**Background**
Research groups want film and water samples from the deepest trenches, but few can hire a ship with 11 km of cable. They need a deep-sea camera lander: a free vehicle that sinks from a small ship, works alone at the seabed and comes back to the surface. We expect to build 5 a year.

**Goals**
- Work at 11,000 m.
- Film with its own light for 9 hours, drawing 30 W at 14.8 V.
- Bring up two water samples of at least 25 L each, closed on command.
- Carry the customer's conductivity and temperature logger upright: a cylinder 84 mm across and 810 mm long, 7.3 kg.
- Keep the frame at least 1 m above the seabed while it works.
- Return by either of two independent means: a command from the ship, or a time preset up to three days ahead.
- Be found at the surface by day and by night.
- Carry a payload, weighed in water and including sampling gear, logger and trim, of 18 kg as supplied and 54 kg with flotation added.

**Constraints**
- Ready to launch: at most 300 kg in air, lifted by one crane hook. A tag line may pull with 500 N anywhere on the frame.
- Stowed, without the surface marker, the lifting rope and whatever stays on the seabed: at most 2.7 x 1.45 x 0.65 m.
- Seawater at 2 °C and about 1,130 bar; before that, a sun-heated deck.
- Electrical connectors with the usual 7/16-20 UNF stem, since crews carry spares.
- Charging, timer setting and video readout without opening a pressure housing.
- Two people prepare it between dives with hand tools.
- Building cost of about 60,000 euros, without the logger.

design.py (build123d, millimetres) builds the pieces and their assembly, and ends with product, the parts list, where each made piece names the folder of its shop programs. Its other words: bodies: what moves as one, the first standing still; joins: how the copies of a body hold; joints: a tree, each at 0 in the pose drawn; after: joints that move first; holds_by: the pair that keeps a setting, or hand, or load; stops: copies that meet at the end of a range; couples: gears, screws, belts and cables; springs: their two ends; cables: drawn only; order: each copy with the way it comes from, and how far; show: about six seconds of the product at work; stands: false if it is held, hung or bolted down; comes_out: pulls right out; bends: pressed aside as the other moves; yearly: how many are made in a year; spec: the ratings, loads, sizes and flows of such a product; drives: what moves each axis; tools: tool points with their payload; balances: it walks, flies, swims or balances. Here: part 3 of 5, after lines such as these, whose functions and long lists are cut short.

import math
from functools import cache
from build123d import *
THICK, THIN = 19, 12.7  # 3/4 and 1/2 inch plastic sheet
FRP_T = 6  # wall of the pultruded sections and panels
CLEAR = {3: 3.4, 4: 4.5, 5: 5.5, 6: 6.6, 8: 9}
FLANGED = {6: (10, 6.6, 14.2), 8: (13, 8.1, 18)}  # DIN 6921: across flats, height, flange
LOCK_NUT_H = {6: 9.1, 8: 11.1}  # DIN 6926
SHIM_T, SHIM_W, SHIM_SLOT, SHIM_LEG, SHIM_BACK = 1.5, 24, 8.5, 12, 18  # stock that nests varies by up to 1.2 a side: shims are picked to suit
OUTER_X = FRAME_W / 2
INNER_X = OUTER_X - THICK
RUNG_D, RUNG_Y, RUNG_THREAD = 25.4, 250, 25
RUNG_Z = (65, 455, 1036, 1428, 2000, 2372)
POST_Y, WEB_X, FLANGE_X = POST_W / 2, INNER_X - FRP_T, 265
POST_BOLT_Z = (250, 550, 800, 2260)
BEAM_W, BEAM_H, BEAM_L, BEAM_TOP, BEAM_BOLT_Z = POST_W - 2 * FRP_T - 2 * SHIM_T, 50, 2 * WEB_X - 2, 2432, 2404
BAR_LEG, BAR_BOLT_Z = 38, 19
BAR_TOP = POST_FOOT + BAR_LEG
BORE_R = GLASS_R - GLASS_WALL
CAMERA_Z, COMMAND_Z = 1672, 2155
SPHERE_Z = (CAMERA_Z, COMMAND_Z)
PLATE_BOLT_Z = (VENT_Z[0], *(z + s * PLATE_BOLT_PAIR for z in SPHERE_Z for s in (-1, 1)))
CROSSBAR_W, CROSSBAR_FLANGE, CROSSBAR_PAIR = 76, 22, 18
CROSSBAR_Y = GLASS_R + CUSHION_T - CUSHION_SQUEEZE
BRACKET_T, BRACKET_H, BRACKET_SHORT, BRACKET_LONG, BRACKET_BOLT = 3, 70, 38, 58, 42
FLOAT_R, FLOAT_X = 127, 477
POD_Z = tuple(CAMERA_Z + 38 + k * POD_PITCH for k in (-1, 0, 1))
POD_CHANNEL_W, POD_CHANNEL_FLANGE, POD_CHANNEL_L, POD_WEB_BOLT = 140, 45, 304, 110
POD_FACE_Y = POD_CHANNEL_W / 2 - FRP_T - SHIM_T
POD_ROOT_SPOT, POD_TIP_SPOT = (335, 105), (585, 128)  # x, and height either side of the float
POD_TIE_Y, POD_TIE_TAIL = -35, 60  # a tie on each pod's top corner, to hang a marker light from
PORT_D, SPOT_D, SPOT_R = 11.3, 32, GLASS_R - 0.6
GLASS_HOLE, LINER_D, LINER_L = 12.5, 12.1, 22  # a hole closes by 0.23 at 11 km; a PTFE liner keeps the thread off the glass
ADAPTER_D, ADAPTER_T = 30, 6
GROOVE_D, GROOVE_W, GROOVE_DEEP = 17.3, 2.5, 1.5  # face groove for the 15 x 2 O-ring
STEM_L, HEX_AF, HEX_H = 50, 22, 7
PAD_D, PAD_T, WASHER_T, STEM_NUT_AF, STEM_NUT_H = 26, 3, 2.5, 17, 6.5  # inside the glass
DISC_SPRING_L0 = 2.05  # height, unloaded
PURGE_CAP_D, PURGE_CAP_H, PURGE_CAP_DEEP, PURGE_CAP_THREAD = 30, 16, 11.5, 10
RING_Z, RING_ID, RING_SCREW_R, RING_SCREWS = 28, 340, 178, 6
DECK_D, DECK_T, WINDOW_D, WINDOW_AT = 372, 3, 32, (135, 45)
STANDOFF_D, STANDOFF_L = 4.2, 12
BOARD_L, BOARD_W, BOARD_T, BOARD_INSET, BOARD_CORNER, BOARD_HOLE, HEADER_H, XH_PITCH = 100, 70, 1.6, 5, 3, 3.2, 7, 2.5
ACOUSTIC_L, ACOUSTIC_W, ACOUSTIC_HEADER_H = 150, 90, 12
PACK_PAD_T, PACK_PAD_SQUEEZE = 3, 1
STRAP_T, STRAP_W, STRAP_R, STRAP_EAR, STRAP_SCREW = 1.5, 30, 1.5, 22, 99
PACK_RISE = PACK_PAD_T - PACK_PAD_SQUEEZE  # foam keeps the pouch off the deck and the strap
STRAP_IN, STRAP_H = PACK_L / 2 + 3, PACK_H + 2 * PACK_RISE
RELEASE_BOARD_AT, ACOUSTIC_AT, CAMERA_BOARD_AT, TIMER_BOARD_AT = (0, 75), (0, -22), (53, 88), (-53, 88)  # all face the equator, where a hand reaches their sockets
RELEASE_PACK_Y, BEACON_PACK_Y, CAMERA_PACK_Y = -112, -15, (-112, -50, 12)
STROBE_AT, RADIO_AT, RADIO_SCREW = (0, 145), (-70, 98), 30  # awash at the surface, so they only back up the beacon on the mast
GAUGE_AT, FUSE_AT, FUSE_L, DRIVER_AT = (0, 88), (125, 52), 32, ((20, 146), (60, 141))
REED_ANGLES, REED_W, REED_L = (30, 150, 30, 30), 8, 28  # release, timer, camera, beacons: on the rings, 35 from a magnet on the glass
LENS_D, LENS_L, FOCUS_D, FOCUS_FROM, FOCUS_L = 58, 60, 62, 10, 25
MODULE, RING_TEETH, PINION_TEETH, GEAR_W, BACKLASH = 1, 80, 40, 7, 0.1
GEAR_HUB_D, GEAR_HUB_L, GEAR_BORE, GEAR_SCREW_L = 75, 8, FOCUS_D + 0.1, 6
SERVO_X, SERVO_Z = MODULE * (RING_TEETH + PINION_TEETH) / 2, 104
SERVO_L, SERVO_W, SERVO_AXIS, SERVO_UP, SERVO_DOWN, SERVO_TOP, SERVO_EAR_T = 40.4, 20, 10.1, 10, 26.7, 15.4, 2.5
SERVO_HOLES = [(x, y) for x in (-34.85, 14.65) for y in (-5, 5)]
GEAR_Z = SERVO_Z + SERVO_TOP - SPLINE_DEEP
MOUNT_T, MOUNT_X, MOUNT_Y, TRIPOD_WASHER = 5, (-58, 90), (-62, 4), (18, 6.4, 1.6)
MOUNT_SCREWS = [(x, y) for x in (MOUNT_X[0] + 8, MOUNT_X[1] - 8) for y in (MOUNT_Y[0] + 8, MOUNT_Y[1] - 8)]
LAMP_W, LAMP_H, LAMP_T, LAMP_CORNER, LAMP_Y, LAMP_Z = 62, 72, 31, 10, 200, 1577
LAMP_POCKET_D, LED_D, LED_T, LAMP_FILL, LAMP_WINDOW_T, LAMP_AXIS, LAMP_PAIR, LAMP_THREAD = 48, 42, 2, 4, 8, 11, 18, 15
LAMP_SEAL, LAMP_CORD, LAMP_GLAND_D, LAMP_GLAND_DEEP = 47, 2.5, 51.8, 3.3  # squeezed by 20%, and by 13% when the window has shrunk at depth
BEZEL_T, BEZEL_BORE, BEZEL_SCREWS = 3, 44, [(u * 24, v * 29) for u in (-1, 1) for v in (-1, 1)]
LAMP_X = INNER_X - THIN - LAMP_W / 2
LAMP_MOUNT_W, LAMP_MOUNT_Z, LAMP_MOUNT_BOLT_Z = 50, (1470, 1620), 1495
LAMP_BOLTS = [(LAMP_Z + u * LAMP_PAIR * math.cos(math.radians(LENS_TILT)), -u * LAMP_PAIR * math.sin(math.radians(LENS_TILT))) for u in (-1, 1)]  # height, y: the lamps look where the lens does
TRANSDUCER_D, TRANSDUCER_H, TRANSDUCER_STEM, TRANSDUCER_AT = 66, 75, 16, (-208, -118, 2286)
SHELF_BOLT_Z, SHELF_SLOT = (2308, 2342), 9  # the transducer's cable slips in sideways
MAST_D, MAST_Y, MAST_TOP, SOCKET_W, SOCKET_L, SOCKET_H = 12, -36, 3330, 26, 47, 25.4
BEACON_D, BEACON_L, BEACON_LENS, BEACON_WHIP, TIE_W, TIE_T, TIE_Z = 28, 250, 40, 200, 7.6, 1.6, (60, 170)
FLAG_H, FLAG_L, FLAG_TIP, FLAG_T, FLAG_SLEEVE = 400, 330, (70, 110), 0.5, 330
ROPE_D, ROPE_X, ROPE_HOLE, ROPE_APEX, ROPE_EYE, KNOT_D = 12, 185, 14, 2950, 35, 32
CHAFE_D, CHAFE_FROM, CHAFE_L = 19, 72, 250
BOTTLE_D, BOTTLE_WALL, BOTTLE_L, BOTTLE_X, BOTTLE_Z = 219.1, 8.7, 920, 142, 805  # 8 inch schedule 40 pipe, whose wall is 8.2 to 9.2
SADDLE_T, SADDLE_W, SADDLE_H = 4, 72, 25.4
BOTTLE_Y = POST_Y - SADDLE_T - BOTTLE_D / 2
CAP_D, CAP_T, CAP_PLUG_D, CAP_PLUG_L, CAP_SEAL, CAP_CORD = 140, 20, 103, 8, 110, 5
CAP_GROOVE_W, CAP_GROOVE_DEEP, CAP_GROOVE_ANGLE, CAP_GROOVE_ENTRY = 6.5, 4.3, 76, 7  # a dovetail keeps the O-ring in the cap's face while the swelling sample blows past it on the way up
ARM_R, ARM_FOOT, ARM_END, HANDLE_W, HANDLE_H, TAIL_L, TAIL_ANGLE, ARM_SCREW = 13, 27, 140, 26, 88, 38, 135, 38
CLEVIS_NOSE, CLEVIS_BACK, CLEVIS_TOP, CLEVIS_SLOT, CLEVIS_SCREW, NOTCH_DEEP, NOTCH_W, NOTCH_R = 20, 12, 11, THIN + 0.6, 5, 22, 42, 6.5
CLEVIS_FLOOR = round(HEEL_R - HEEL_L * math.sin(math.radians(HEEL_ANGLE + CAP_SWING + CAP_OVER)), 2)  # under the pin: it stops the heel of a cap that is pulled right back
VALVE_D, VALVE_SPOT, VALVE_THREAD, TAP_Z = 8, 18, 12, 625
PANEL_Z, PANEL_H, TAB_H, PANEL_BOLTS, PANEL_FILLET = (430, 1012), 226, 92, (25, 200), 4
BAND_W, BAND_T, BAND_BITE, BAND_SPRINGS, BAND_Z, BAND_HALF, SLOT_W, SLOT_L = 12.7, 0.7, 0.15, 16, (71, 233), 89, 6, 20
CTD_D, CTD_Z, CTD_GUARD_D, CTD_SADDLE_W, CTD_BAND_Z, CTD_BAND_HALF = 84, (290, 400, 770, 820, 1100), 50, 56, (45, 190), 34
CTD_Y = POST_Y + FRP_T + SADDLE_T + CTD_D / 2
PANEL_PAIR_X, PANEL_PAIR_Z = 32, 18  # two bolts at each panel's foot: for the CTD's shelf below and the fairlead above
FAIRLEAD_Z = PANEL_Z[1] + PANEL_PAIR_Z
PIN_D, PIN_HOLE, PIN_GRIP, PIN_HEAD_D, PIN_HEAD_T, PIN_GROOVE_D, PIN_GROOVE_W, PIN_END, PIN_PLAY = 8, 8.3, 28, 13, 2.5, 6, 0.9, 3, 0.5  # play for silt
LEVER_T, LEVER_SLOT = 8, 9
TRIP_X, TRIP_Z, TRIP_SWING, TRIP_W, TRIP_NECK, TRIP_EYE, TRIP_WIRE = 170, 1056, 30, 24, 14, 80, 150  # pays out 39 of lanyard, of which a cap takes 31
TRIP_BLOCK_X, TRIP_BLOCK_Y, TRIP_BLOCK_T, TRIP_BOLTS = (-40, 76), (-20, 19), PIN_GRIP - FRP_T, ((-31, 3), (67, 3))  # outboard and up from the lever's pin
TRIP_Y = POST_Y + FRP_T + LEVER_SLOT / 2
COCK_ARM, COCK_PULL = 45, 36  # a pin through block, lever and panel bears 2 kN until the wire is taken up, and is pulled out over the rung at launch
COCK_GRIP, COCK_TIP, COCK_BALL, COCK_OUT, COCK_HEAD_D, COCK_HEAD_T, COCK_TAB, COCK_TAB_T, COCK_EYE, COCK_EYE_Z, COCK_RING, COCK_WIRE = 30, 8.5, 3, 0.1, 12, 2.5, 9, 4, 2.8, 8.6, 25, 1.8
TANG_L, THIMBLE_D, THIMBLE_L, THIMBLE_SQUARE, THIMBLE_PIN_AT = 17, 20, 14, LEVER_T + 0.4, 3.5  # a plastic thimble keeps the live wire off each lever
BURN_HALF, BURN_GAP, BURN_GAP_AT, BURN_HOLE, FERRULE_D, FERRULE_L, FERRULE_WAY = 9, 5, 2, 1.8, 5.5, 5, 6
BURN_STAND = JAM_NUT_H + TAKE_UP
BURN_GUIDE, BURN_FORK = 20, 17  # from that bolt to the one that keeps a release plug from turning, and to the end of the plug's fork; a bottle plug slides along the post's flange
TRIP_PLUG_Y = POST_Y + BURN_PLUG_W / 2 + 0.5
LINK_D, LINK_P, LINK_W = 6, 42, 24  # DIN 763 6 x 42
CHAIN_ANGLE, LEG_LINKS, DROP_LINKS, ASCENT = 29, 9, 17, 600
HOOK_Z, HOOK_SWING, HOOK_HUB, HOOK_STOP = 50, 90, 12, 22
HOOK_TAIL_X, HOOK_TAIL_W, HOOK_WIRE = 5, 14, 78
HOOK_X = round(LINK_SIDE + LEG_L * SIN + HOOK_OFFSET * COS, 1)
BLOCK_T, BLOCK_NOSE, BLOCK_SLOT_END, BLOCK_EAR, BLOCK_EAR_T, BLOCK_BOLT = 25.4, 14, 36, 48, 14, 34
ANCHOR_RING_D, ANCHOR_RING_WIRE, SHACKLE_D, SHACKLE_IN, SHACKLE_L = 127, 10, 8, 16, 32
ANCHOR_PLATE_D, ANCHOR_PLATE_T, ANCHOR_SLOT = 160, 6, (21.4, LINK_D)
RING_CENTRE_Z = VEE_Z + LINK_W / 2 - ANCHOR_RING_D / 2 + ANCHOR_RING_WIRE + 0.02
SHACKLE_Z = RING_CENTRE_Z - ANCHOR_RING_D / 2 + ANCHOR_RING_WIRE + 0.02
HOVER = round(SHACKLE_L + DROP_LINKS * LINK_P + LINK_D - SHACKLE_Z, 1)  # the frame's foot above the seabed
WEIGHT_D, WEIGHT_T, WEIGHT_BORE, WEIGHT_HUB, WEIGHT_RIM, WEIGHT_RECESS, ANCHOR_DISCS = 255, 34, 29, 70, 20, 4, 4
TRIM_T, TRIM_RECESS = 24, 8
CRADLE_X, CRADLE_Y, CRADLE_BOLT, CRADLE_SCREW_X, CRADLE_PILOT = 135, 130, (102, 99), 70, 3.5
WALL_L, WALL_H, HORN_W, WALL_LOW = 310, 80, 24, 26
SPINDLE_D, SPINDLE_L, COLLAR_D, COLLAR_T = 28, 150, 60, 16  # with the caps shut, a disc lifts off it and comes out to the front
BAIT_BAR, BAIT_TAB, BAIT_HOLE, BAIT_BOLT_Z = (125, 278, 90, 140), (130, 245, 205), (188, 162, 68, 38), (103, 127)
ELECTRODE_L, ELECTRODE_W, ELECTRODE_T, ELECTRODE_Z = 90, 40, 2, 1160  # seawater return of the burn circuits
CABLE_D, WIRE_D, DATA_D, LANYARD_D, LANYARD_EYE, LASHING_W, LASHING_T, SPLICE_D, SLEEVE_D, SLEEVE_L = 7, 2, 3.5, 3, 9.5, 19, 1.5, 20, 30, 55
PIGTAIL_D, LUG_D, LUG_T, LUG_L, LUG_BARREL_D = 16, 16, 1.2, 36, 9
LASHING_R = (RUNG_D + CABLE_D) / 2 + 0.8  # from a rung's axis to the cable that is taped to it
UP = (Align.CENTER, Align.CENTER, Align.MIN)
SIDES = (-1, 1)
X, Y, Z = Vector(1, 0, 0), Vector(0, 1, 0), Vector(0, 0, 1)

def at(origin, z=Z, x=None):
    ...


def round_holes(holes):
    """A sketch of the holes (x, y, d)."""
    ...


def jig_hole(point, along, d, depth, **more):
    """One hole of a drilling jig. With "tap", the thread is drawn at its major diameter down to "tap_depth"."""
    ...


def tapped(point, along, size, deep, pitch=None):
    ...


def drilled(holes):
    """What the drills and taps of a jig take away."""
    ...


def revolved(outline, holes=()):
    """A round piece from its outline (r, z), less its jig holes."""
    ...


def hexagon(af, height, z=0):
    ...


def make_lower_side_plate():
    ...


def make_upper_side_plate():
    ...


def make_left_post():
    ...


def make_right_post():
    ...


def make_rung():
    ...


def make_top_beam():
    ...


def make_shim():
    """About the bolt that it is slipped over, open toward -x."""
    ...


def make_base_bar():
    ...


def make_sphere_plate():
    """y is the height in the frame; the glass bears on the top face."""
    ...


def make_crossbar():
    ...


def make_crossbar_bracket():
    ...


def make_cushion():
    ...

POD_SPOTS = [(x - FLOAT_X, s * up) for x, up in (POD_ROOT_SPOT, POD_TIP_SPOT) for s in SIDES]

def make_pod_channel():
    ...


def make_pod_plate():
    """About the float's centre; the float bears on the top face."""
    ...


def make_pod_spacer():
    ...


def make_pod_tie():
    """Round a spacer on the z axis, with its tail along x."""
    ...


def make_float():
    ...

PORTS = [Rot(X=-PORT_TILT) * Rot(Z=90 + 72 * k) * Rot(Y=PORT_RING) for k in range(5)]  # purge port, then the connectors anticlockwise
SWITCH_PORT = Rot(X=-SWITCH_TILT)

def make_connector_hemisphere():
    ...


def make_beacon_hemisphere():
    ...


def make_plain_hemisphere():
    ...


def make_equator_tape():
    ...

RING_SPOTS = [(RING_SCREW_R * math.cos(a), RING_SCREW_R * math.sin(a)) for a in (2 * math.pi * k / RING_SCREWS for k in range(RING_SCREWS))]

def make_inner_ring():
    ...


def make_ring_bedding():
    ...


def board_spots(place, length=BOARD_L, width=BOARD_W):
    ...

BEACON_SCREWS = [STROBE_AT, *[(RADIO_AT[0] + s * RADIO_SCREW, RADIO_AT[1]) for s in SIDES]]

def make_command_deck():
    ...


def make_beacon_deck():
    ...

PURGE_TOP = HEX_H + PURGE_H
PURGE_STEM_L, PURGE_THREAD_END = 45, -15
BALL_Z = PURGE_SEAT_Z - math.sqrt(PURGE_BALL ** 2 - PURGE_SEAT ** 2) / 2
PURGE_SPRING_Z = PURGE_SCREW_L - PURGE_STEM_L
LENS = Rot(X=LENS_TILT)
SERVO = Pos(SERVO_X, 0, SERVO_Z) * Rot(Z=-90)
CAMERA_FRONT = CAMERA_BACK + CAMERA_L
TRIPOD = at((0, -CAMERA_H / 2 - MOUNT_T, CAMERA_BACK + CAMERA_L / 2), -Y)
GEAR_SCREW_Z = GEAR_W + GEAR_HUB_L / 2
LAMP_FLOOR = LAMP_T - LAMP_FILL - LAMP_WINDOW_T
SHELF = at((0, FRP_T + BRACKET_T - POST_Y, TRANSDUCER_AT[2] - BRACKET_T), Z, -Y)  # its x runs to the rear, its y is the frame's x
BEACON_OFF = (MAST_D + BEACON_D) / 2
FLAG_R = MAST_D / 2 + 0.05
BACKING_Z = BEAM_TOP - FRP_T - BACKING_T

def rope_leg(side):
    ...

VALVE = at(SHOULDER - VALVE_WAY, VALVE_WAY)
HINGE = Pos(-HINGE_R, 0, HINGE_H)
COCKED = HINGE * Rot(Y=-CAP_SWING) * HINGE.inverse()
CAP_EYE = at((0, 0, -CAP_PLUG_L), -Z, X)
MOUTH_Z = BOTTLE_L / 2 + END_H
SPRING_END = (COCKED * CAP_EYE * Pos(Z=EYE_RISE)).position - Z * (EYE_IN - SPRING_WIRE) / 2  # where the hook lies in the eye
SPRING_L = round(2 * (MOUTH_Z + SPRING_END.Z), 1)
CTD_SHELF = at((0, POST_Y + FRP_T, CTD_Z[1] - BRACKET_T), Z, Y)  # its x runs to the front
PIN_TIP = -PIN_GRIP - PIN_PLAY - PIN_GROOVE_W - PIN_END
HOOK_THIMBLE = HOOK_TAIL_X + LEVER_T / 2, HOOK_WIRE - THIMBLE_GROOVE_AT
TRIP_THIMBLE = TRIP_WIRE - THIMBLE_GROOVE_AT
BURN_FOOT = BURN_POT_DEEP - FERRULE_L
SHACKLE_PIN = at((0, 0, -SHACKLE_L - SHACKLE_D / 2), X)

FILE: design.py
def make_anchor_plate():
    with BuildPart() as plate:  # the chain's last link is welded into the slot
        with BuildSketch():
            Circle(ANCHOR_PLATE_D / 2)
            SlotOverall(*ANCHOR_SLOT, mode=Mode.SUBTRACT)
        extrude(amount=ANCHOR_PLATE_T)
    return plate.part


def make_iron_disc(thickness, recess):
    with BuildPart() as disc:
        Cylinder(WEIGHT_D / 2, thickness, align=UP)
        fillet(disc.edges().filter_by(GeomType.CIRCLE), 9)
        with BuildSketch(Plane.XY, Plane.XY.offset(thickness - recess)):
            Circle(WEIGHT_D / 2 - WEIGHT_RIM)
            Circle(WEIGHT_HUB / 2, mode=Mode.SUBTRACT)
        extrude(amount=recess, mode=Mode.SUBTRACT)
        Hole(WEIGHT_BORE / 2)
    return disc.part


CRADLE_HOLES = [jig_hole((u * CRADLE_SCREW_X, s * CRADLE_Y, THICK / 2), (0, -s, 0), CRADLE_PILOT, 24) for u in SIDES for s in SIDES]


def make_cradle_floor():
    with BuildPart() as floor:
        Box(2 * CRADLE_X, 2 * CRADLE_Y, THICK, align=UP)
        extrude(round_holes([(0, 0, CLEAR[8]), *[(u * CRADLE_BOLT[0], s * CRADLE_BOLT[1], CLEAR[6]) for u in SIDES for s in SIDES]]), THICK, mode=Mode.SUBTRACT)
        add(drilled(CRADLE_HOLES), mode=Mode.SUBTRACT)
    return floor.part


def make_cradle_wall():
    with BuildPart() as wall:
        with BuildSketch() as outline:
            Rectangle(WALL_L, WALL_H, align=(Align.CENTER, Align.MIN))
            with Locations((0, WALL_LOW)):
                Rectangle(WALL_L - 2 * HORN_W, WALL_H, align=(Align.CENTER, Align.MIN), mode=Mode.SUBTRACT)
            fillet(outline.vertices().group_by(Axis.Y)[1], 20)
            fillet([v for v in outline.vertices() if v.Y < 1 or v.Y > WALL_H - 1], 8)
            with Locations(*[(s * CRADLE_SCREW_X, THICK / 2) for s in SIDES]):
                Circle(CLEAR[5] / 2, mode=Mode.SUBTRACT)
        extrude(amount=THICK)
    return wall.part


SPINDLE_HOLES = [tapped((0, 0, 0), (0, 0, 1), 8, RUNG_THREAD)]
COLLAR_BORE = SPINDLE_D + 0.3
COLLAR_HOLES = [tapped((0, COLLAR_D / 2, COLLAR_T / 2), -Y, 6, (COLLAR_D - COLLAR_BORE) / 2 + 3)]


def make_weight_spindle():
    r = SPINDLE_D / 2
    return revolved([(0, 0), (r, 0), (r, SPINDLE_L - 3), (r - 3, SPINDLE_L), (0, SPINDLE_L)], SPINDLE_HOLES)


def make_weight_collar():
    with BuildPart() as collar:
        Cylinder(COLLAR_D / 2, COLLAR_T, align=UP)
        Hole(COLLAR_BORE / 2)
        chamfer(collar.edges().group_by(Axis.Z)[-1], 1)
        add(drilled(COLLAR_HOLES), mode=Mode.SUBTRACT)
    return collar.part


def make_bait_bracket():
    """x and y are the frame's x and height."""
    (left, right, low, shoulder), (tab_left, tab_right, top), (x, y, length, width) = BAIT_BAR, BAIT_TAB, BAIT_HOLE
    with BuildPart() as bracket:
        with BuildSketch() as outline:
            Polygon((left, low), (right, low), (right, shoulder), (tab_right, shoulder), (tab_right, top), (tab_left, top), align=None)
            fillet(outline.vertices(), 6)
            with Locations((x, y)):
                SlotOverall(length, width, mode=Mode.SUBTRACT)
            with Locations(*[(FLANGE_X, z) for z in BAIT_BOLT_Z]):
                Circle(CLEAR[6] / 2, mode=Mode.SUBTRACT)
        extrude(amount=THIN)
    return bracket.part


# ================================================================ fasteners and cable fittings
def flanged_head(d):
    af, height, flange = FLANGED[d]
    with BuildPart() as head:
        add(hexagon(af, height))
        add(revolved([(0, 0), (flange / 2, 0), (flange / 2, 1.2), (af / 2 - 0.1, 2.3), (0, 2.3)]))
    return head.part


def make_bolt(d, length):
    with BuildPart() as bolt:
        add(flanged_head(d))
        add(revolved([(0, 0), (0, -length), (d / 2 - 0.7, -length), (d / 2, 0.7 - length), (d / 2, 0)]))
    return bolt.part


def make_lock_nut(d):
    with BuildPart() as nut:
        add(flanged_head(d))
        Cylinder(FLANGED[d][0] / 2 - 0.3, LOCK_NUT_H[d], align=UP)  # collar round the nylon insert
        Hole(d / 2)
    return nut.part


def make_screw(d, length, head_d, head_h, key, dome=False):
    top = [(head_d / 2, 0.15 * head_h), (0.42 * head_d, 0.55 * head_h), (0.25 * head_d, head_h)] if dome else [(head_d / 2, 0.9 * head_h), (0.45 * head_d, head_h)]
    with BuildPart() as screw:
        add(revolved([(0, -length), (0.38 * d, -length), (d / 2, 0.12 * d - length), (d / 2, 0), (head_d / 2, 0), *top, (0, head_h)]))
        add(hexagon(key, head_h, 0.45 * head_h), mode=Mode.SUBTRACT)
    return screw.part


def make_tapping_screw(d, length, head_d, head_h):
    with BuildPart() as screw:
        add(revolved([(0, -length), (0.1 * d, -length), (d / 2, 0.8 * d - length), (d / 2, 0), (head_d / 2, 0), (head_d / 2, 0.55 * head_h), (head_d / 3, head_h), (0, head_h)]))
        with Locations(Pos(Z=head_h), Pos(Z=head_h) * Rot(Z=90)):
            Box(0.9 * d, 0.2 * d, head_h, mode=Mode.SUBTRACT)
    return screw.part


def make_set_screw(d, length):
    with BuildPart() as screw:
        add(revolved([(0, -length), (0.38 * d, -length), (d / 2, 0.12 * d - length), (d / 2, 0), (0, 0)]))
        add(hexagon(d / 2, d, -0.4 * d), mode=Mode.SUBTRACT)
    return screw.part


def make_small_lock_nut():
    with BuildPart() as nut:
        add(hexagon(7, 3.2))
        with Locations((0, 0, 3.2)):
            Cone(3.3, 2.8, 1.8, align=UP)
        Hole(4 / 2)
    return nut.part


def make_cable_lashing():
    """Round a rung on the z axis; the cable crosses it along y."""
    with BuildPart() as lashing:
        with BuildSketch():
            Circle(RUNG_D / 2 + LASHING_T)
            with Locations((LASHING_R, 0)):
                SlotOverall(2 * CABLE_D + 4, CABLE_D + 2 * LASHING_T, rotation=90)
        extrude(amount=LASHING_W / 2, both=True)
        Cylinder(RUNG_D / 2 + 0.05, LASHING_W, mode=Mode.SUBTRACT)
        with Locations(at((LASHING_R, 0, 0), Y)):
            Cylinder(CABLE_D / 2 + 0.3, RUNG_D, mode=Mode.SUBTRACT)
    return lashing.part


def make_inline_connector(d):
    r, end = d / 2, CABLE_D / 2 + 2
    return revolved([(0, 0), (end, 0), (r, 7), (r, SLEEVE_L - 7), (end, SLEEVE_L), (0, SLEEVE_L)])


# ================================================================ where every copy goes
WHERE = {}  # a copy's name: its place, with the frame's foot at z = 0
LIFT = Pos(Z=HOVER)
FLIP = Rot(X=180)


def fit(piece, *places):
    """Gives each place the piece's next copy, and returns the copies' names."""
    first = sum(name.rpartition("-")[0] == piece for name in WHERE) + 1
    names = [f"{piece}-{first + k}" for k in range(len(places))]
    WHERE.update(zip(names, places))
    return names


def bolted(d, length, heads, grip=None):
    """Bolts with their heads at these places, and a lock nut behind each if the grip is given."""
    heads = list(heads)
    return fit(f"Bolt M{d}x{length}", *heads) + (fit(f"Lock nut M{d}", *[head * Pos(Z=-grip) * FLIP for head in heads]) if grip else [])


def screwed(heads, grip):
    return fit("Screw M4x12", *heads) + fit("Lock nut M4", *[head * Pos(Z=-grip) * FLIP for head in heads])


def pinned(*heads):
    return fit("Pivot pin", *heads) + fit("Pin clip", *[head * Pos(Z=PIN_TIP + PIN_END + PIN_GROOVE_W - 0.7) for head in heads])


def outside(side, y, z):
    return at((side * OUTER_X, y, z), side * X)


def in_front(x, z, y):
    return at((x, y, z), Y, X)


def behind(x, z, y):
    return at((x, y, z), -Y, X)


def sidewise(x):
    """For plates whose own x is the height: their top face looks to -x."""
    return at((x, 0, 0), -X, Z)


def lean(side):
    """Turns what is drawn for the right side over to the left."""
    return Rot(Z=90 - 90 * side)


def thimbled(place):
    return fit("Thimble", place) + fit("Roll pin", place * at((0, 0, THIMBLE_PIN_AT), Y, Z))


def jammed(s, seat, y, z, length):
    """A bolt through a side, locked by a thin nut on the wall inside."""
    return bolted(6, length, [outside(s, y, z)]) + fit("Jam nut", at((s * seat, y, z), -s * X, Y))


def fit_side(s):
    """One side with all that is bolted to it on the bench."""
    face = sidewise(OUTER_X if s > 0 else -INNER_X)
    on = {"plates": fit("Lower side plate", face) + fit("Upper side plate", face)}
    on["post"] = fit("Right post" if s > 0 else "Left post", at((s * INNER_X, 0, 0), Z, s * Y))
    on["channels"] = fit("Pod channel", *[at((s * OUTER_X, 0, z), Z, -s * Y) for z in POD_Z])
    on["electrode"] = fit("Return electrode", at((s * WEB_X, 0, ELECTRODE_Z), -s * X, Z))
    on["lug"] = fit("Cable lug", WHERE[on["electrode"][0]] * Pos(Z=ELECTRODE_T))
    on["block"] = fit("Release block", lean(s) * Pos(HOOK_X, 0, HOOK_Z + BLOCK_T / 2) * FLIP)
    on["hook"] = fit("Release hook", lean(s) * behind(HOOK_X, HOOK_Z, LEVER_T / 2))
    on["thimble"] = thimbled(lean(s) * Pos(HOOK_X + HOOK_THIMBLE[0], 0, HOOK_Z + HOOK_THIMBLE[1]))
    on["pins"] = pinned(*[behind(s * (HOOK_X + x), HOOK_Z, -PIN_GRIP / 2) for x in (0, HOOK_STOP)])
    on["brackets"] = fit("Crossbar bracket", *[at((s * INNER_X, -CROSSBAR_Y, z), -s * X, Y) for z in SPHERE_Z])
    on["lamp mount"] = fit("Lamp mount", Pos(Y=-LAMP_Y) * sidewise(INNER_X if s > 0 else THIN - INNER_X))
    on["bolts"] = [
        *bolted(8, 40, [outside(s, 0, z) for z in POST_BOLT_Z], THICK + FRP_T),
        *bolted(8, 45, [outside(s, 0, ELECTRODE_Z)], THICK + FRP_T + ELECTRODE_T + LUG_T),
        *bolted(8, 45, [outside(s, 0, z + u * POD_WEB_BOLT) * Pos(Z=FRP_T) for z in POD_Z for u in SIDES], THICK + 2 * FRP_T),
        *bolted(8, 55, [outside(s, u * BLOCK_BOLT, HOOK_Z) for u in SIDES], THICK + FRP_T + BLOCK_EAR_T),
        *bolted(8, 35, [outside(s, BRACKET_BOLT - CROSSBAR_Y, z + u * CROSSBAR_PAIR) for z in SPHERE_Z for u in SIDES], THICK + BRACKET_T),
        *bolted(6, 45, [outside(s, -LAMP_Y, LAMP_MOUNT_BOLT_Z)], THICK + THIN),
    ]
    on["guide"] = jammed(s, WEB_X, 0, HOOK_Z + HOOK_WIRE - BURN_GUIDE, 50)
    return on


def fit_burn_wire(kind, s, seat, y, z, length, connector):
    """One bolt and one connector free it, to be renewed before each dive."""
    plug = at((s * (seat - BURN_STAND), y, z), -s * X, Z)
    return {
        "plug": fit("Burn wire plug", plug), "potting": fit("Plug potting", plug), "wire": fit(f"{kind} burn wire", plug * lean(s)),
        "ferrules": fit(f"{kind} ferrule", *[plug * Pos(0, u * BURN_HALF, BURN_FOOT) for u in SIDES]),
        "take-up": jammed(s, seat, y, z, length), "connector": fit("Pigtail connector", at(connector, -Z)),
    }

def fit_pod(s, z):
    centre = lean(s) * Pos(FLOAT_X, 0, z)
    faces = [centre * at((0, u * POD_FACE_Y, 0), -u * Y, X) for u in SIDES]
    return {
        "plates": fit("Pod plate", *faces),
        "float": fit("Float", centre),
        "spacers": fit("Pod spacer", *[centre * at((x, 0, up), Y) for x, up in POD_SPOTS]),
        "screws": fit("Pod screw", *[face * Pos(x, up) * FLIP for face in faces for x, up in POD_SPOTS[2:]]),
        "shims": fit("Shim", *[centre * at((x, u * POD_FACE_Y, up), u * Y, X) for u in SIDES for x, up in POD_SPOTS[:2]]),
        "bolts": bolted(6, 35, [centre * at((x, u * POD_CHANNEL_W / 2, up), u * Y) for u in SIDES for x, up in POD_SPOTS[:2]]),
    }


def fit_penetrator(port, piece):
    """From outside in: the piece, its adapter between two O-rings, a liner in the glass, a plastic pad, a washer, a disc spring and the nut."""
    # the nut is drawn snug; a further quarter turn presses the disc spring to 2 kN
    seat, inner = port * Pos(Z=SPOT_R), port * Pos(Z=BORE_R + 0.1) * FLIP
    shoulder = seat * Pos(Z=ADAPTER_T)
    return {
        "shoulder": shoulder,
        "body": fit(piece, shoulder),
        "adapter": fit("Port adapter", seat),
        "liner": fit("Port liner", seat * Pos(Z=-LINER_L)),
        "seals": fit("Port O-ring", seat * Pos(Z=GROOVE_DEEP / 2), shoulder * Pos(Z=-GROOVE_DEEP / 2)),
        "stack": [*fit("Port pad", inner), *fit("Port washer", inner * Pos(Z=PAD_T)), *fit("Disc spring", inner * Pos(Z=PAD_T + WASHER_T)), *fit("Port nut", inner * Pos(Z=PAD_T + WASHER_T + DISC_SPRING_L0))],
    }


def fit_half(place, glass, deck_name, ports=(), wired=()):
    """wired: the windows that leads pass through."""
    under = place * Pos(Z=RING_Z - DECK_T)
    return {
        "place": place,
        "glass": fit(glass, place),
        "bed": fit("Ring bedding", place * Pos(Z=RING_Z)),
        "ring": fit("Inner ring", place * Pos(Z=RING_Z)),
        "deck": fit(deck_name, under),
        "grommets": fit("Grommet", *[under * Pos(*spot) for spot in wired]),
        "screws": fit("Screw M4x12", *[under * Pos(*spot) * FLIP for spot in RING_SPOTS]),
        "ports": [fit_penetrator(place * port, piece) for port, piece in ports],
    }


def fit_purge(port):
    shoulder = port["shoulder"]
    port["valve"] = fit("Purge ball", shoulder * Pos(Z=BALL_Z)) + fit("Purge spring", shoulder * Pos(Z=PURGE_SPRING_Z)) + fit("Purge screw", shoulder * Pos(Z=-PURGE_STEM_L) * FLIP)
    return fit("Port O-ring", shoulder * Pos(Z=PURGE_TOP - GROOVE_DEEP / 2)) + fit("Purge cap", shoulder * Pos(Z=PURGE_TOP - PURGE_CAP_DEEP))


def fit_pack(seat):
    return {
        "pack": fit("Battery pack", seat * Pos(Z=PACK_RISE)), "pads": fit("Battery pad", seat, seat * Pos(Z=STRAP_H - PACK_PAD_T)), "strap": fit("Battery strap", seat),
        "screws": screwed([seat * Pos(s * STRAP_SCREW, 0, STRAP_T) for s in SIDES], STRAP_T + DECK_T),
    }


def fit_board(half, piece, place, *size):
    foot = half["place"] * Pos(*place, RING_Z) * Rot(Y=180)
    spots = board_spots((0, 0), *size)
    return {
        "seat": foot * Pos(Z=STANDOFF_L), "standoffs": fit("Standoff", *[foot * Pos(*spot) for spot in spots]), "board": fit(piece, foot * Pos(Z=STANDOFF_L)),
        "screws": fit("Screw M3x8", *[foot * Pos(*spot, STANDOFF_L + BOARD_T) for spot in spots]),
    }


def fit_bottle_end(mouth, up):
    """The cap stands cocked. up: 1 at the bottle's top, -1 at its bottom."""
    cap = mouth * COCKED
    return {
        "mouth": mouth,
        "end": fit("Bottle end", mouth),
        "valve": fit("Bottle valve", mouth * VALVE),
        "clevis": fit("Cap clevis", mouth * HINGE),
        "clevis screw": fit("Screw M5x20", mouth * HINGE * Pos(CLEVIS_SCREW, 0, -CLEVIS_FLOOR)),
        "cap": fit("Bottle cap", cap),
        "seal": fit("Cap O-ring", cap * Pos(Z=CAP_GROOVE_DEEP - CAP_CORD / 2)),
        "handle": fit("Cap handle", cap * HINGE * at((0, THIN / 2, 0), -Y, X)),
        "screws": fit("Screw M5x40", *[cap * Pos(s * ARM_SCREW, 0, CAP_T + ARM_FOOT) for s in SIDES]),
        "eye": fit("Eye bolt", cap * CAP_EYE),
        "pin": pinned(at((mouth * HINGE).position - Y * PIN_GRIP / 2, -Y, X)),
    }


def fit_bottle(s):
    axis = Pos(s * BOTTLE_X, BOTTLE_Y, 0)
    ends = [fit_bottle_end(axis * at((0, 0, BOTTLE_Z + up * MOUTH_Z), up * Z, s * X), up) for up in (1, -1)]
    levels = [[foot + z for foot in PANEL_Z] for z in BAND_Z]
    return {
        "tube": fit("Bottle tube", axis * Pos(Z=BOTTLE_Z)),
        "ends": ends,
        "tap": fit("Sampling tap", axis * at((0, 1 - BOTTLE_D / 2, TAP_Z), -Y)),
        "spring": fit("Bottle spring", axis * Pos(s * SPRING_END.X, 0, BOTTLE_Z - SPRING_L / 2) * Rot(Z=90)),
        "saddles": fit("Bottle saddle", *[Pos(s * BOTTLE_X, POST_Y, z - SADDLE_H / 2) * Rot(Z=180) for z in levels[0] + levels[1]]),
        "bands": fit("Slot band clamp", *[axis * Pos(Z=z) for z in levels[0]]) + fit("Tab band clamp", *[axis * Pos(Z=z) for z in levels[1]]),
    }


def fit_trip(s):
    seats = [behind(s * (TRIP_X + x), TRIP_Z + up, POST_Y) for x, up in TRIP_BOLTS]
    cock = in_front(s * (TRIP_X + COCK_ARM), TRIP_Z, POST_Y + PIN_GRIP)
    return {
        "block": fit("Right trip block" if s > 0 else "Left trip block", behind(s * TRIP_X, TRIP_Z, POST_Y + PIN_GRIP)),
        "lever": fit("Trip lever", at((s * TRIP_X, TRIP_Y + s * LEVER_T / 2, TRIP_Z), -s * Y, s * X)),
        "thimble": thimbled(at((s * TRIP_X, TRIP_Y, TRIP_Z - TRIP_THIMBLE), -Z, -X)),
        "pin": pinned(behind(s * TRIP_X, TRIP_Z, POST_Y)),
        "cock": fit("Cocking pin", cock) + fit("Cocking ring", cock),
        "screws": fit("Screw M6x40", *seats) + fit("Lock nut M6", *[seat * Pos(Z=-PIN_GRIP) * FLIP for seat in seats]),
    }


def fit_lamp(s):
    back = behind(s * LAMP_X, LAMP_Z, -LAMP_Y) * LENS * Pos(Z=-LAMP_AXIS)
    port = back * at((0, -LAMP_H / 2, LAMP_AXIS), -Y)
    return {
        "body": fit("Lamp body", back),
        "led": fit("LED array", back * Pos(Z=LAMP_FLOOR)),
        "potting": fit("Lamp potting", back),
        "window": fit("Lamp window", back * Pos(Z=LAMP_FLOOR + LAMP_FILL)),
        "seal": fit("Lamp O-ring", back * Pos(Z=LAMP_T - LAMP_GLAND_DEEP / 2)),
        "bezel": fit("Lamp bezel", back * Pos(Z=LAMP_T)),
        "screws": fit("Screw M3x8", *[back * Pos(x, y, LAMP_T + BEZEL_T) for x, y in BEZEL_SCREWS]),
        "plug": fit("Lamp connector", port),
        "plug seal": fit("Port O-ring", port * Pos(Z=GROOVE_DEEP / 2)),
        "bolts": bolted(6, 45, [outside(s, y - LAMP_Y, z) for z, y in LAMP_BOLTS]),
    }


# ---------------------------------------------------------------- frame, pods, bottles, lamps
sides = {s: fit_side(s) for s in SIDES}
rungs = {u: fit("Rung", *[at((0, u * RUNG_Y, z), X) for z in RUNG_Z]) for u in SIDES}
rung_bolts = {(s, u): bolted(8, 40, [outside(s, u * RUNG_Y, z) for z in RUNG_Z]) for s in SIDES for u in SIDES}
top_beam = fit("Top beam", at((0, 0, BEAM_TOP), X, -Y))
beam_shims = fit("Shim", *[at((s * FLANGE_X, u * BEAM_W / 2, BEAM_BOLT_Z), u * Y, Z) for s in SIDES for u in SIDES])
beam_bolts = bolted(8, 30, [behind(s * FLANGE_X, BEAM_BOLT_Z, -POST_Y) for s in SIDES], 2 * FRP_T + SHIM_T)
sphere_plate = fit("Sphere plate", behind(0, 0, POST_Y + THICK))
plate_bolts = [
    *bolted(8, 40, [in_front(s * FLANGE_X, z, POST_Y + THICK) for s in SIDES for z in PLATE_BOLT_Z], THICK + FRP_T),
    *bolted(8, 50, [in_front(s * FLANGE_X, BEAM_BOLT_Z, POST_Y + THICK) for s in SIDES], THICK + 2 * FRP_T + SHIM_T),
]
base_bars = fit("Base bar", *[at((0, u * POST_Y, BAR_TOP), -u * X, u * Y) for u in SIDES])
bar_bolts = bolted(8, 25, [at((s * FLANGE_X, u * (POST_Y + FRP_T), BAR_BOLT_Z), u * Y) for s in SIDES for u in SIDES], 2 * FRP_T)
panels = fit("Bottle panel", *[behind(0, z, POST_Y + FRP_T) for z in PANEL_Z])
panel_bolts = bolted(8, 25, [in_front(s * FLANGE_X, z + up, POST_Y + FRP_T) for s in SIDES for z in PANEL_Z for up in PANEL_BOLTS], 2 * FRP_T)
crossbars = fit("Crossbar", *[at((0, -CROSSBAR_Y, z), X, Z) for z in SPHERE_Z])
cushions = fit("Cushion", *[in_front(0, z, -CROSSBAR_Y) for z in SPHERE_Z])
crossbar_bolts = bolted(8, 25, [behind(s * FLANGE_X, z + u * CROSSBAR_PAIR, -CROSSBAR_Y - FRP_T) for z in SPHERE_Z for s in SIDES for u in SIDES], FRP_T + BRACKET_T)
pods = [fit_pod(s, z) for s in SIDES for z in POD_Z]
pod_ties = fit("Pod tie", *[at((s * POD_TIP_SPOT[0], POD_TIE_Y, POD_Z[-1] + POD_TIP_SPOT[1]), Y, s * X) for s in SIDES])
bottles = {s: fit_bottle(s) for s in SIDES}
trips = {s: fit_trip(s) for s in SIDES}
fairlead = fit("Fairlead", behind(0, 0, POST_Y))
fairlead_bolts = bolted(6, 30, [in_front(s * PANEL_PAIR_X, FAIRLEAD_Z, POST_Y + FRP_T) for s in SIDES], FRP_T + THIN)
lamps = {s: fit_lamp(s) for s in SIDES}
release_wires = {s: fit_burn_wire("Release", s, WEB_X, 0, HOOK_Z + HOOK_WIRE, 50, (s * 262, -200, 350)) for s in SIDES}
bottle_wires = {s: fit_burn_wire("Bottle", s, INNER_X, TRIP_PLUG_Y, TRIP_Z - TRIP_WIRE, 45, (s * 268, 130, 1080)) for s in SIDES}
ctd = fit("CTD logger", Pos(Y=CTD_Y))
ctd_shelf = fit("CTD shelf", CTD_SHELF)
ctd_bolts = bolted(6, 20, [in_front(s * PANEL_PAIR_X, PANEL_Z[0] + PANEL_PAIR_Z, POST_Y + FRP_T + BRACKET_T) for s in SIDES], BRACKET_T + FRP_T)
ctd_saddles = fit("CTD saddle", *[Pos(0, POST_Y + FRP_T, PANEL_Z[0] + z - SADDLE_H / 2) for z in CTD_BAND_Z])
ctd_bands = fit("CTD band clamp", *[Pos(0, CTD_Y, PANEL_Z[0] + z) * Rot(Z=180) for z in CTD_BAND_Z])
bait_bracket = fit("Bait bracket", behind(0, 0, POST_Y - FRP_T))
bait_bolts = bolted(6, 30, [in_front(FLANGE_X, z, POST_Y) for z in BAIT_BOLT_Z], FRP_T + THIN)

# ---------------------------------------------------------------- top of the frame
shelf = fit("Transducer bracket", SHELF)
socket = fit("Mast socket", Pos(-FLANGE_X, MAST_Y, SHELF_BOLT_Z[1] - SOCKET_H / 2))
mast = fit("Mast", Pos(-FLANGE_X, MAST_Y, 0))
mast_beacon = fit("Mast beacon", Pos(-FLANGE_X, MAST_Y + BEACON_OFF, BEAM_TOP))
beacon_ties = fit("Beacon tie", *[Pos(-FLANGE_X, MAST_Y, BEAM_TOP + z) for z in TIE_Z])
flag = fit("Flag", behind(-FLANGE_X, MAST_TOP - 8, MAST_Y + FLAG_R + FLAG_T))
shelf_bolt = bolted(6, 20, [behind(-FLANGE_X, SHELF_BOLT_Z[0], -POST_Y)], FRP_T + BRACKET_T)
mast_bolt = bolted(6, 70, [behind(-FLANGE_X, SHELF_BOLT_Z[1], -POST_Y)], FRP_T + BRACKET_T + SOCKET_L)
transducer = fit("Transducer", Pos(*TRANSDUCER_AT))
transducer_nut = fit("Transducer nut", Pos(*TRANSDUCER_AT) * Pos(Z=-BRACKET_T) * FLIP)  # it stays on the cable
bridle = fit("Bridle", Pos())
backing_plates = fit("Backing plate", *[Pos(s * ROPE_X, 0, BACKING_Z) for s in SIDES])
rope_bushes = fit("Rope bush", *[Pos(s * ROPE_X, 0, BACKING_Z) for s in SIDES])
chafe_sleeves = fit("Chafe sleeve", *[rope_leg(s)[0] * Pos(Z=CHAFE_FROM) for s in SIDES])

# ---------------------------------------------------------------- trim weight and anchor
FLOOR_Z = BAR_TOP + THICK
cradle = fit("Cradle floor", Pos(Z=BAR_TOP))
walls = fit("Cradle wall", *[lean(u) * behind(0, BAR_TOP, -CRADLE_Y) for u in SIDES])
wall_screws = fit("Wall screw", *[at((s * CRADLE_SCREW_X, u * (CRADLE_Y + THICK), BAR_TOP + THICK / 2), u * Y) for s in SIDES for u in SIDES])
cradle_bolts = bolted(6, 40, [Pos(s * CRADLE_BOLT[0], u * CRADLE_BOLT[1], FLOOR_Z) for s in SIDES for u in SIDES], THICK + FRP_T)
spindle = fit("Weight spindle", Pos(Z=FLOOR_Z))
spindle_bolt = bolted(8, 40, [Pos(Z=BAR_TOP) * FLIP])
trim_disc = fit("Trim disc", Pos(Z=FLOOR_Z))
collar = fit("Weight collar", Pos(Z=FLOOR_Z + TRIM_T))
collar_screw = fit("Collar screw", in_front(0, FLOOR_Z + TRIM_T + COLLAR_T / 2, SPINDLE_D / 2 + 16))
release_chain = fit("Release chain", Pos())
anchor_ring = fit("Anchor ring", at((0, 0, RING_CENTRE_Z), X, Y))
shackle = fit("Shackle bow", Pos(Z=SHACKLE_Z)) + fit("Shackle pin", Pos(Z=SHACKLE_Z) * SHACKLE_PIN)
anchor_chain = fit("Anchor chain", Pos(Z=SHACKLE_Z - SHACKLE_L + 0.02))
anchor_plate = fit("Anchor plate", Pos(Z=-HOVER) * Rot(Z=90))
anchor_discs = fit("Anchor disc", *[Pos(Z=ANCHOR_PLATE_T + k * WEIGHT_T - HOVER) for k in range(ANCHOR_DISCS)])

# ---------------------------------------------------------------- the two spheres
REAR = {z: behind(0, z, 0) for z in SPHERE_Z}
FRONT = {z: at((0, 0, z), Y, -X) for z in SPHERE_Z}
PENETRATORS = list(zip(PORTS, ["Purge port"] + 4 * ["Bulkhead connector"]))
WINDOWS, BEACON_WINDOW = [(s * WINDOW_AT[0], WINDOW_AT[1]) for s in SIDES], (-WINDOW_AT[0], -WINDOW_AT[1])
command_half = fit_half(REAR[COMMAND_Z], "Connector hemisphere", "Command deck", PENETRATORS, WINDOWS)
beacon_half = fit_half(FRONT[COMMAND_Z], "Beacon hemisphere", "Beacon deck", [(SWITCH_PORT, "Pressure switch")], [BEACON_WINDOW])
camera_half = fit_half(REAR[CAMERA_Z], "Connector hemisphere", "Camera deck", PENETRATORS, WINDOWS)
battery_half = fit_half(FRONT[CAMERA_Z], "Plain hemisphere", "Battery deck")
tapes = fit("Equator tape", REAR[COMMAND_Z], REAR[CAMERA_Z])
purges = [fit_purge(half["ports"][0]) for half in (command_half, camera_half)]
plugs = fit("Cable plug", *[port["shoulder"] * Pos(Z=HEX_H + 4) for half in (command_half, camera_half) for port in half["ports"][1:]])


def on_deck(half, x, y):
    return half["place"] * Pos(x, y, RING_Z)


def under_deck(half, x, y):
    return half["place"] * Pos(x, y, RING_Z - DECK_T) * FLIP


release_board = fit_board(command_half, "Controller board", RELEASE_BOARD_AT)
camera_board = fit_board(camera_half, "Controller board", CAMERA_BOARD_AT)
timer_board = fit_board(camera_half, "Controller board", TIMER_BOARD_AT)
acoustic_board = fit_board(command_half, "Acoustic release board", ACOUSTIC_AT, ACOUSTIC_L, ACOUSTIC_W)
release_pack = fit_pack(under_deck(command_half, 0, RELEASE_PACK_Y))
beacon_pack = fit_pack(on_deck(beacon_half, 0, BEACON_PACK_Y))
camera_packs = [fit_pack(under_deck(battery_half, 0, y)) for y in CAMERA_PACK_Y]  # the lowest for the timer, the other two for camera and lamps
beacons = fit("Strobe", on_deck(beacon_half, *STROBE_AT)) + fit("Radio beacon", on_deck(beacon_half, *RADIO_AT))
fuse = fit("Fuse holder", on_deck(beacon_half, *FUSE_AT))
beacon_screws = fit("Screw M4x12", *[under_deck(beacon_half, *spot) for spot in BEACON_SCREWS])
gauges = fit("Vacuum gauge", on_deck(command_half, *GAUGE_AT), on_deck(camera_half, *GAUGE_AT))
REED_HALVES = (command_half, camera_half, camera_half, beacon_half)
reeds = fit("Reed switch", *[half["place"] * Rot(Z=angle) * Pos(RING_SCREW_R, 0, RING_Z + THIN) for half, angle in zip(REED_HALVES, REED_ANGLES)])
led_drivers = fit("LED driver", *[under_deck(camera_half, *spot) for spot in DRIVER_AT])
OPTICS = REAR[CAMERA_Z] * LENS
camera_mount = fit("Camera mount", REAR[CAMERA_Z])
mount_screws = [
    *fit("Screw M4x16", *[under_deck(camera_half, *spot) for spot in MOUNT_SCREWS]),
    *fit("Lock nut M4", *[on_deck(camera_half, *spot) * Pos(Z=MOUNT_T) for spot in MOUNT_SCREWS]),
]
camera = fit("Camera", OPTICS) + fit("Focus ring", OPTICS * Pos(Z=CAMERA_FRONT + FOCUS_FROM))
camera_washer = fit("Camera washer", OPTICS * TRIPOD)
camera_screw = fit("Screw M6x12", OPTICS * TRIPOD * Pos(Z=TRIPOD_WASHER[2]))
lens_gear = fit("Lens gear", OPTICS * Pos(Z=GEAR_Z))
gear_screw = fit("Gear screw", OPTICS * at((0, FOCUS_D / 2 + GEAR_SCREW_L, GEAR_Z + GEAR_SCREW_Z), Y))
servo = fit("Servo case", OPTICS * SERVO) + fit("Servo output", OPTICS * Pos(SERVO_X, 0, SERVO_Z) * Rot(Z=180 / PINION_TEETH))
servo_screws = fit("Servo screw", *[OPTICS * SERVO * Pos(x, y, SERVO_EAR_T) for x, y in SERVO_HOLES])
pinion = fit("Focus pinion", OPTICS * Pos(SERVO_X, 0, GEAR_Z) * Rot(Z=180 / PINION_TEETH))
pinion_screw = fit("Screw M3x8", OPTICS * Pos(SERVO_X, 0, GEAR_Z + GEAR_W))

# ---------------------------------------------------------------- cable fittings
LASHED = {
    "bottles": (-205, RUNG_Z[4]), "acoustic 1": (137, RUNG_Z[4]), "acoustic 2": (40, RUNG_Z[2]), "acoustic 3": (265, RUNG_Z[1]),
    "timer 1": (-165, RUNG_Z[3]), "timer 2": (-255, RUNG_Z[2]), "timer 3": (-265, RUNG_Z[1]), "return": (-70, RUNG_Z[3]),
}
lashings = fit("Cable lashing", *[at((x, -RUNG_Y, z), X, -Y) for x, z in LASHED.values()])
SPLICES = [(at((-165, -222, 1948), (6, -0.5, -1)), 105), (at((-180, -260, 2138), X), 105), (at((-62, -260, 1690), (-5, 0, -1)), 105), (at((97, -274, RUNG_Z[3] + 4), X), 65)]  # place, length
SLEEVE = at((LASHED["bottles"][0], -RUNG_Y - LASHING_R, 1970), -Z)
sleeve = fit("Locking sleeve", SLEEVE)


# ================================================================ order of assembly
def vector(v):
    return [round(c, 5) + 0.0 for c in Vector(v)]


def point(p):
    return [round(c, 3) for c in Vector(p) + Z * HOVER]


def axis_of(place):
    return Plane(place).z_dir


def put(names, way=None, travel=100, **more):
    return [{"put": list(names), **({"from": vector(way), "travel": travel} if way else {}), **more}]


def drive(names, travel=None, then=()):
    """Each copy comes in along its own axis, pins and bolts before their clips and nuts; those that come the same way share a step.
    then: the rest of the way out, for what is reached from the side."""
    steps = {}
    for name in sorted(names, key=lambda n: "nut" in n or "clip" in n):
        piece, plane = name.rpartition("-")[0], Plane(WHERE[name])
        length = piece.rpartition("x")[2]
        way = -plane.x_dir if piece == "Pin clip" else plane.z_dir
        far = travel or (int(length) + 2 if length.isdigit() else 14 if "nut" in piece or "clip" in piece else 40)
        step = put([], path=[vector(way * far), *map(vector, then)]) if then else put([], way, far)
        steps.setdefault((piece, *vector(way)), step[0])["put"].append(name)
    return list(steps.values())


def bolt_to_post(names):
    """The nuts come in through the open side of each post."""
    nuts = {s: [name for name in names if "nut" in name and s * WHERE[name].position.X > 0] for s in SIDES}
    return drive([name for name in names if "nut" not in name]) + [step for s in SIDES for step in drive(nuts[s], 20, [-60 * Z, -s * 60 * X, -400 * Y])]


def group(name, *steps):
    return [{"group": name, "steps": [step for some in steps for step in some]}]


def thimble_steps(thimble):
    return drive(thimble[:1], TANG_L + 3) + drive(thimble[1:], THIMBLE_D)


def side_steps(s):
    on, inward = sides[s], -s * X
    return group(
        f"side {s}", put(on["post"]), put(on["plates"], -inward), put(on["channels"], -inward),
        group(f"release {s}", put(on["block"]), put(on["hook"], inward, 120), drive(on["pins"]), thimble_steps(on["thimble"])), put([f"@release {s}"], inward),
        put(on["electrode"] + on["brackets"] + on["lamp mount"], inward), put(on["lug"], inward), drive(on["bolts"]), drive(on["guide"][:1]), drive(on["guide"][1:], 27),
    )


def port_steps(port, tag):
    out = axis_of(port["shoulder"])
    return [
        *group(tag, put(port["adapter"]), put(port["seals"][:1], -out, 5), put(port["seals"][1:], out, 5), put(port["body"], out, STEM_L + 5), put(port["liner"], -out, STEM_L),
               *[put([name], -out, STEM_L) for name in port.get("valve", ())]),
        *put([f"@{tag}"], out, STEM_L + 5), *[step for name in port["stack"] for step in drive([name], 26)],
    ]


def pack_steps(pack):
    up = axis_of(WHERE[pack["pack"][0]])
    return put(pack["pads"][:1], up, 10) + put(pack["pack"], up, 50) + put(pack["pads"][1:], up, 10) + put(pack["strap"], up, 50) + drive(pack["screws"])


def board_steps(board):
    up = axis_of(board["seat"])
    return put(board["standoffs"], -up, 15) + put(board["board"], up, 30) + drive(board["screws"])


def half_steps(name, half, *on_the_deck):
    pole = axis_of(half["place"])
    return group(
        name, put(half["glass"]), put(half["bed"], in_place="poured"), put(half["ring"], -pole),
        *[put([reed], path=[vector(-40 * Plane(WHERE[reed]).x_dir), vector(-120 * pole)]) for reed, home in zip(reeds, REED_HALVES) if home is half],
        *[port_steps(port, f"{name} port {k}") for k, port in enumerate(half["ports"])],
        group(f"{name} deck", put(half["deck"]), *[put([grommet], pole, 10) for grommet in half["grommets"]], *on_the_deck), put([f"@{name} deck"], -pole, 200), drive(half["screws"]),
    )


def sphere_steps(name, rear, front, tape, purge):
    return [
        *group(name, rear, put([f"@{rear[0]['group']}"]), front, put([f"@{front[0]['group']}"], Y, 250), *[drive([piece], 25) for piece in purge], put([tape], in_place="wound")),
        *put([f"@{name}"], -Y, 520),
    ]


def pod_steps(k, pod):
    out = X * math.copysign(1, WHERE[pod["float"][0]].position.X)
    up = axis_of(WHERE[pod["plates"][0]])
    return [
        *group(f"pod {k}", put(pod["plates"][:1]), put(pod["spacers"], up), put(pod["float"], up, 200), put(pod["plates"][1:], up), drive(pod["screws"], 32)),
        *put([f"@pod {k}"], out, 320), *[step for pair in (pod["shims"][:2], pod["shims"][2:]) for step in put(pair, path=[vector(35 * out), vector(250 * axis_of(WHERE[pair[0]]))])], *drive(pod["bolts"]),
    ]


def bottle_steps(s):
    bottle, steps = bottles[s], []
    for up, end in zip((1, -1), bottle["ends"]):
        steps += put(end["end"], up * Z) + put(end["clevis"], up * Z) + drive(end["clevis screw"], 60)
    steps += put(bottle["spring"], Z, SPRING_L + 20)  # it goes in slack, and is drawn out by a cord to be hooked on
    for up, end in zip((1, -1), bottle["ends"]):
        tag, out = f"cap {s} {up}", axis_of(WHERE[end["cap"][0]])
        steps += group(tag, put(end["cap"]), put(end["seal"], in_place="opened"), drive(end["eye"], 15), put(end["handle"], out), drive(end["screws"]))
        steps += put([f"@{tag}"], up * Z, 150) + drive(end["pin"])
    return [
        *group(f"bottle {s}", put(bottle["tube"]), put(bottle["saddles"], Y), drive(bottle["tap"], 15), steps),
        *put([f"@bottle {s}"], path=[[-s * 2, -6, 0], [-s * 4, 0, 0], [0, -400, 0]]), *put(bottle["bands"], in_place="opened"),
        *[step for up, end in zip((1, -1), bottle["ends"]) for step in drive(end["valve"], 12, [up * 45 * Z, -s * 45 * X, -400 * Y])],
    ]


def trip_steps(s):
    trip = trips[s]
    return put(trip["lever"], Y) + thimble_steps(trip["thimble"]) + put(trip["block"], Y) + drive(trip["pin"]) + drive(trip["screws"]) + put(trip["cock"], Y, COCK_GRIP + COCK_TIP + 2)


def lamp_steps(s):
    lamp = lamps[s]
    return [
        *group(f"lamp {s}", put(lamp["body"]), drive(lamp["plug seal"], 5), drive(lamp["plug"], 15), put(lamp["led"], ALONG_LENS, 20), put(lamp["potting"], in_place="poured"),
               *[put(lamp[piece], ALONG_LENS, 20) for piece in ("window", "seal", "bezel")], drive(lamp["screws"])),
        *put([f"@lamp {s}"], -Y, 120), *drive(lamp["bolts"]),
    ]


def wire_steps(link, *path):
    """The slack loop slips over its thimble. The bolt draws it up until the hook just meets its stop, or the cocking pin turns freely, and the nut locks it."""
    tag, out = link["plug"][0].lower(), axis_of(WHERE[link["plug"][0]])
    return [
        *group(tag, put(link["plug"]), put(link["wire"], out, 30), put(link["ferrules"], -out, 15), put(link["potting"], in_place="poured")),
        *[step for part in (link["take-up"][1:], [f"@{tag}"]) for step in put(part, path=[vector(3 * out), *map(vector, path)])], *drive(link["take-up"][:1]),
    ]


def crossbar_steps(k):
    bolts, nuts = crossbar_bolts[4 * k:][:4], crossbar_bolts[8 + 4 * k:][:4]
    return [
        *group(f"crossbar {k}", put(crossbars[k:k + 1]), put(cushions[k:k + 1], Y)), *put([f"@crossbar {k}"], -Y), *drive(bolts),
        *[step for s, pair in zip(SIDES, (nuts[:2], nuts[2:])) for step in drive(pair, 20, [-s * 40 * X, 90 * Z, -200 * Y])],
    ]


ALONG_LENS = axis_of(OPTICS)
FIRST, LATER = slice(0, None, 4), (1, 2, 3, 5)  # two front rungs square the frame; the others would be in the spanner's way
order = [
    *side_steps(-1), *put(["@side -1"]),
    *put(rungs[1][FIRST], X), *drive(rung_bolts[-1, 1][FIRST]), *put(top_beam, X),
    *side_steps(1), *put(["@side 1"], X), *drive(rung_bolts[1, 1][FIRST]), *put(beam_shims, Z, 50), *bolt_to_post(beam_bolts),
    *put(sphere_plate, Z, 1100), *bolt_to_post(plate_bolts),
    *put(base_bars[:1], -Y, 250), *put(base_bars[1:], -Z), *drive(bar_bolts),
    *put(panels, Y, 60), *bolt_to_post(panel_bolts), *trip_steps(-1), *trip_steps(1), *put(fairlead, -Y), *drive(fairlead_bolts),
    *[step for s in SIDES for step in wire_steps(release_wires[s], 40 * Z, -s * 60 * X, -400 * Y) + wire_steps(bottle_wires[s], -40 * Z, 300 * Y)],
    *put(backing_plates, path=[[0, 0, -70], [0, -400, 0]]), *put(rope_bushes, path=[[0, 0, -70], [0, -400, 0]]), *put(bridle, in_place="tied"), *put(chafe_sleeves, in_place="wound"),
    *put(shelf, path=[[45, 0, 0], [0, -250, 0]]), *drive(shelf_bolt), *put(socket, X), *put(mast, Z, 150),
    *drive(mast_bolt[:1]), *drive(mast_bolt[1:], then=[150 * X, -400 * Y]),
    *group("cradle", put(cradle), put(spindle, Z), drive(spindle_bolt), put(walls[:1], Y), put(walls[1:], -Y), drive(wall_screws)),
    *put(["@cradle"], path=[[0, 0, 25], [0, -420, 0]]), *drive(cradle_bolts[:4], 110, [-450 * Y]), *drive(cradle_bolts[4:]),
    *put(bait_bracket, path=[[-35, 0, 0], [0, 0, 45], [0, 400, 0]]), *drive(bait_bolts[:2]), *drive(bait_bolts[2:], 16, [230 * Z, -60 * X, -400 * Y]),
    *put(trim_disc, Z, SPINDLE_L + 5), *put(collar, Z, SPINDLE_L), *drive(collar_screw, 18),
    *put(ctd_shelf, Y, 30), *drive(ctd_bolts), *put(ctd_saddles, Y, 30), *put(ctd, Y, 50), *put(ctd_bands, in_place="opened"),
    *bottle_steps(-1), *bottle_steps(1),
    *sphere_steps(
        "command sphere",
        half_steps("command half", command_half, board_steps(release_board), board_steps(acoustic_board), pack_steps(release_pack), put(gauges[:1], -Y)),
        half_steps("beacon half", beacon_half, put(beacons + fuse, Y), drive(beacon_screws), pack_steps(beacon_pack)),
        tapes[0], purges[0]),

    *sphere_steps(
        "camera sphere",
        half_steps(
            "camera half", camera_half, board_steps(camera_board), board_steps(timer_board), put(gauges[1:], -Y), put(led_drivers, Y),
            group("camera", put(camera_mount), put(camera, ALONG_LENS), drive(camera_washer, 5), drive(camera_screw), put(servo, ALONG_LENS), drive(servo_screws, 12),
                  put(lens_gear, ALONG_LENS), drive(gear_screw, 6), put(pinion, ALONG_LENS), drive(pinion_screw)),
            put(["@camera"], -Y), drive(mount_screws)),
        half_steps("battery half", battery_half, *[pack_steps(pack) for pack in camera_packs]),
        tapes[1], purges[1]),
    *put(transducer, path=[[0, 0, 60], [0, -200, 0]]), *drive(transducer_nut, 55),
    *lamp_steps(-1), *lamp_steps(1),
    *crossbar_steps(0), *crossbar_steps(1),
    *put([rungs[1][k] for k in LATER], Y), *drive([rung_bolts[s, 1][k] for s in SIDES for k in LATER]),
    *put(rungs[-1], -Y), *drive(rung_bolts[-1, -1] + rung_bolts[1, -1]),
    *drive(plugs, 15), *put(sleeve + [release_wires[s]["connector"][0] for s in SIDES], -Y), *put([bottle_wires[s]["connector"][0] for s in SIDES], Y, 60),
    *put(lashings, in_place="wound"),
    *[step for k, pod in enumerate(pods) for step in pod_steps(k, pod)], *put(pod_ties, in_place="tied"),
    *put(flag, Z, FLAG_H + 20), *put(mast_beacon, path=[[0, 0, 20], [0, 200, 0]]), *put(beacon_ties, in_place="tied"),
    *group(
        "anchor", put(anchor_plate), put(anchor_chain, Z), *[put([disc], Z, DROP_LINKS * LINK_P + 20) for disc in anchor_discs],
        group("ring", put(anchor_ring), put(shackle[:1], path=[[0, 0, 55], [200, 0, 0]])), put(["@ring"], Z), put(shackle[1:], X, 40)),
    *put(["@anchor"], -Y, 400), *put(release_chain, in_place="threaded"),
]


def copies(piece, shape):
    return [LIFT * place * shape for name, place in WHERE.items() if name.rpartition("-")[0] == piece]


if __name__ == "__main__":
    assembly = Compound(children=[
        *copies("Lower side plate", make_lower_side_plate()),  # Lower side plate
        *copies("Upper side plate", make_upper_side_plate()),  # Upper side plate
        *copies("Left post", make_left_post()),  # Left post
        *copies("Right post", make_right_post()),  # Right post
        *copies("Rung", make_rung()),  # Rung
        *copies("Top beam", make_top_beam()),  # Top beam
        *copies("Shim", make_shim()),  # Shim
        *copies("Base bar", make_base_bar()),  # Base bar
        *copies("Sphere plate", make_sphere_plate()),  # Sphere plate
        *copies("Crossbar", make_crossbar()),  # Crossbar
        *copies("Crossbar bracket", make_crossbar_bracket()),  # Crossbar bracket
        *copies("Cushion", make_cushion()),  # Cushion
        *copies("Pod channel", make_pod_channel()),  # Pod channel
        *copies("Pod plate", make_pod_plate()),  # Pod plate
        *copies("Pod spacer", make_pod_spacer()),  # Pod spacer
        *copies("Pod tie", make_pod_tie()),  # Pod tie
        *copies("Float", make_float()),  # Float
        *copies("Connector hemisphere", make_connector_hemisphere()),  # Connector hemisphere
        *copies("Beacon hemisphere", make_beacon_hemisphere()),  # Beacon hemisphere
        *copies("Plain hemisphere", make_plain_hemisphere()),  # Plain hemisphere
        *copies("Equator tape", make_equator_tape()),  # Equator tape
        *copies("Inner ring", make_inner_ring()),  # Inner ring
        *copies("Ring bedding", make_ring_bedding()),  # Ring bedding
        *copies("Command deck", make_command_deck()),  # Command deck
        *copies("Beacon deck", make_beacon_deck()),  # Beacon deck
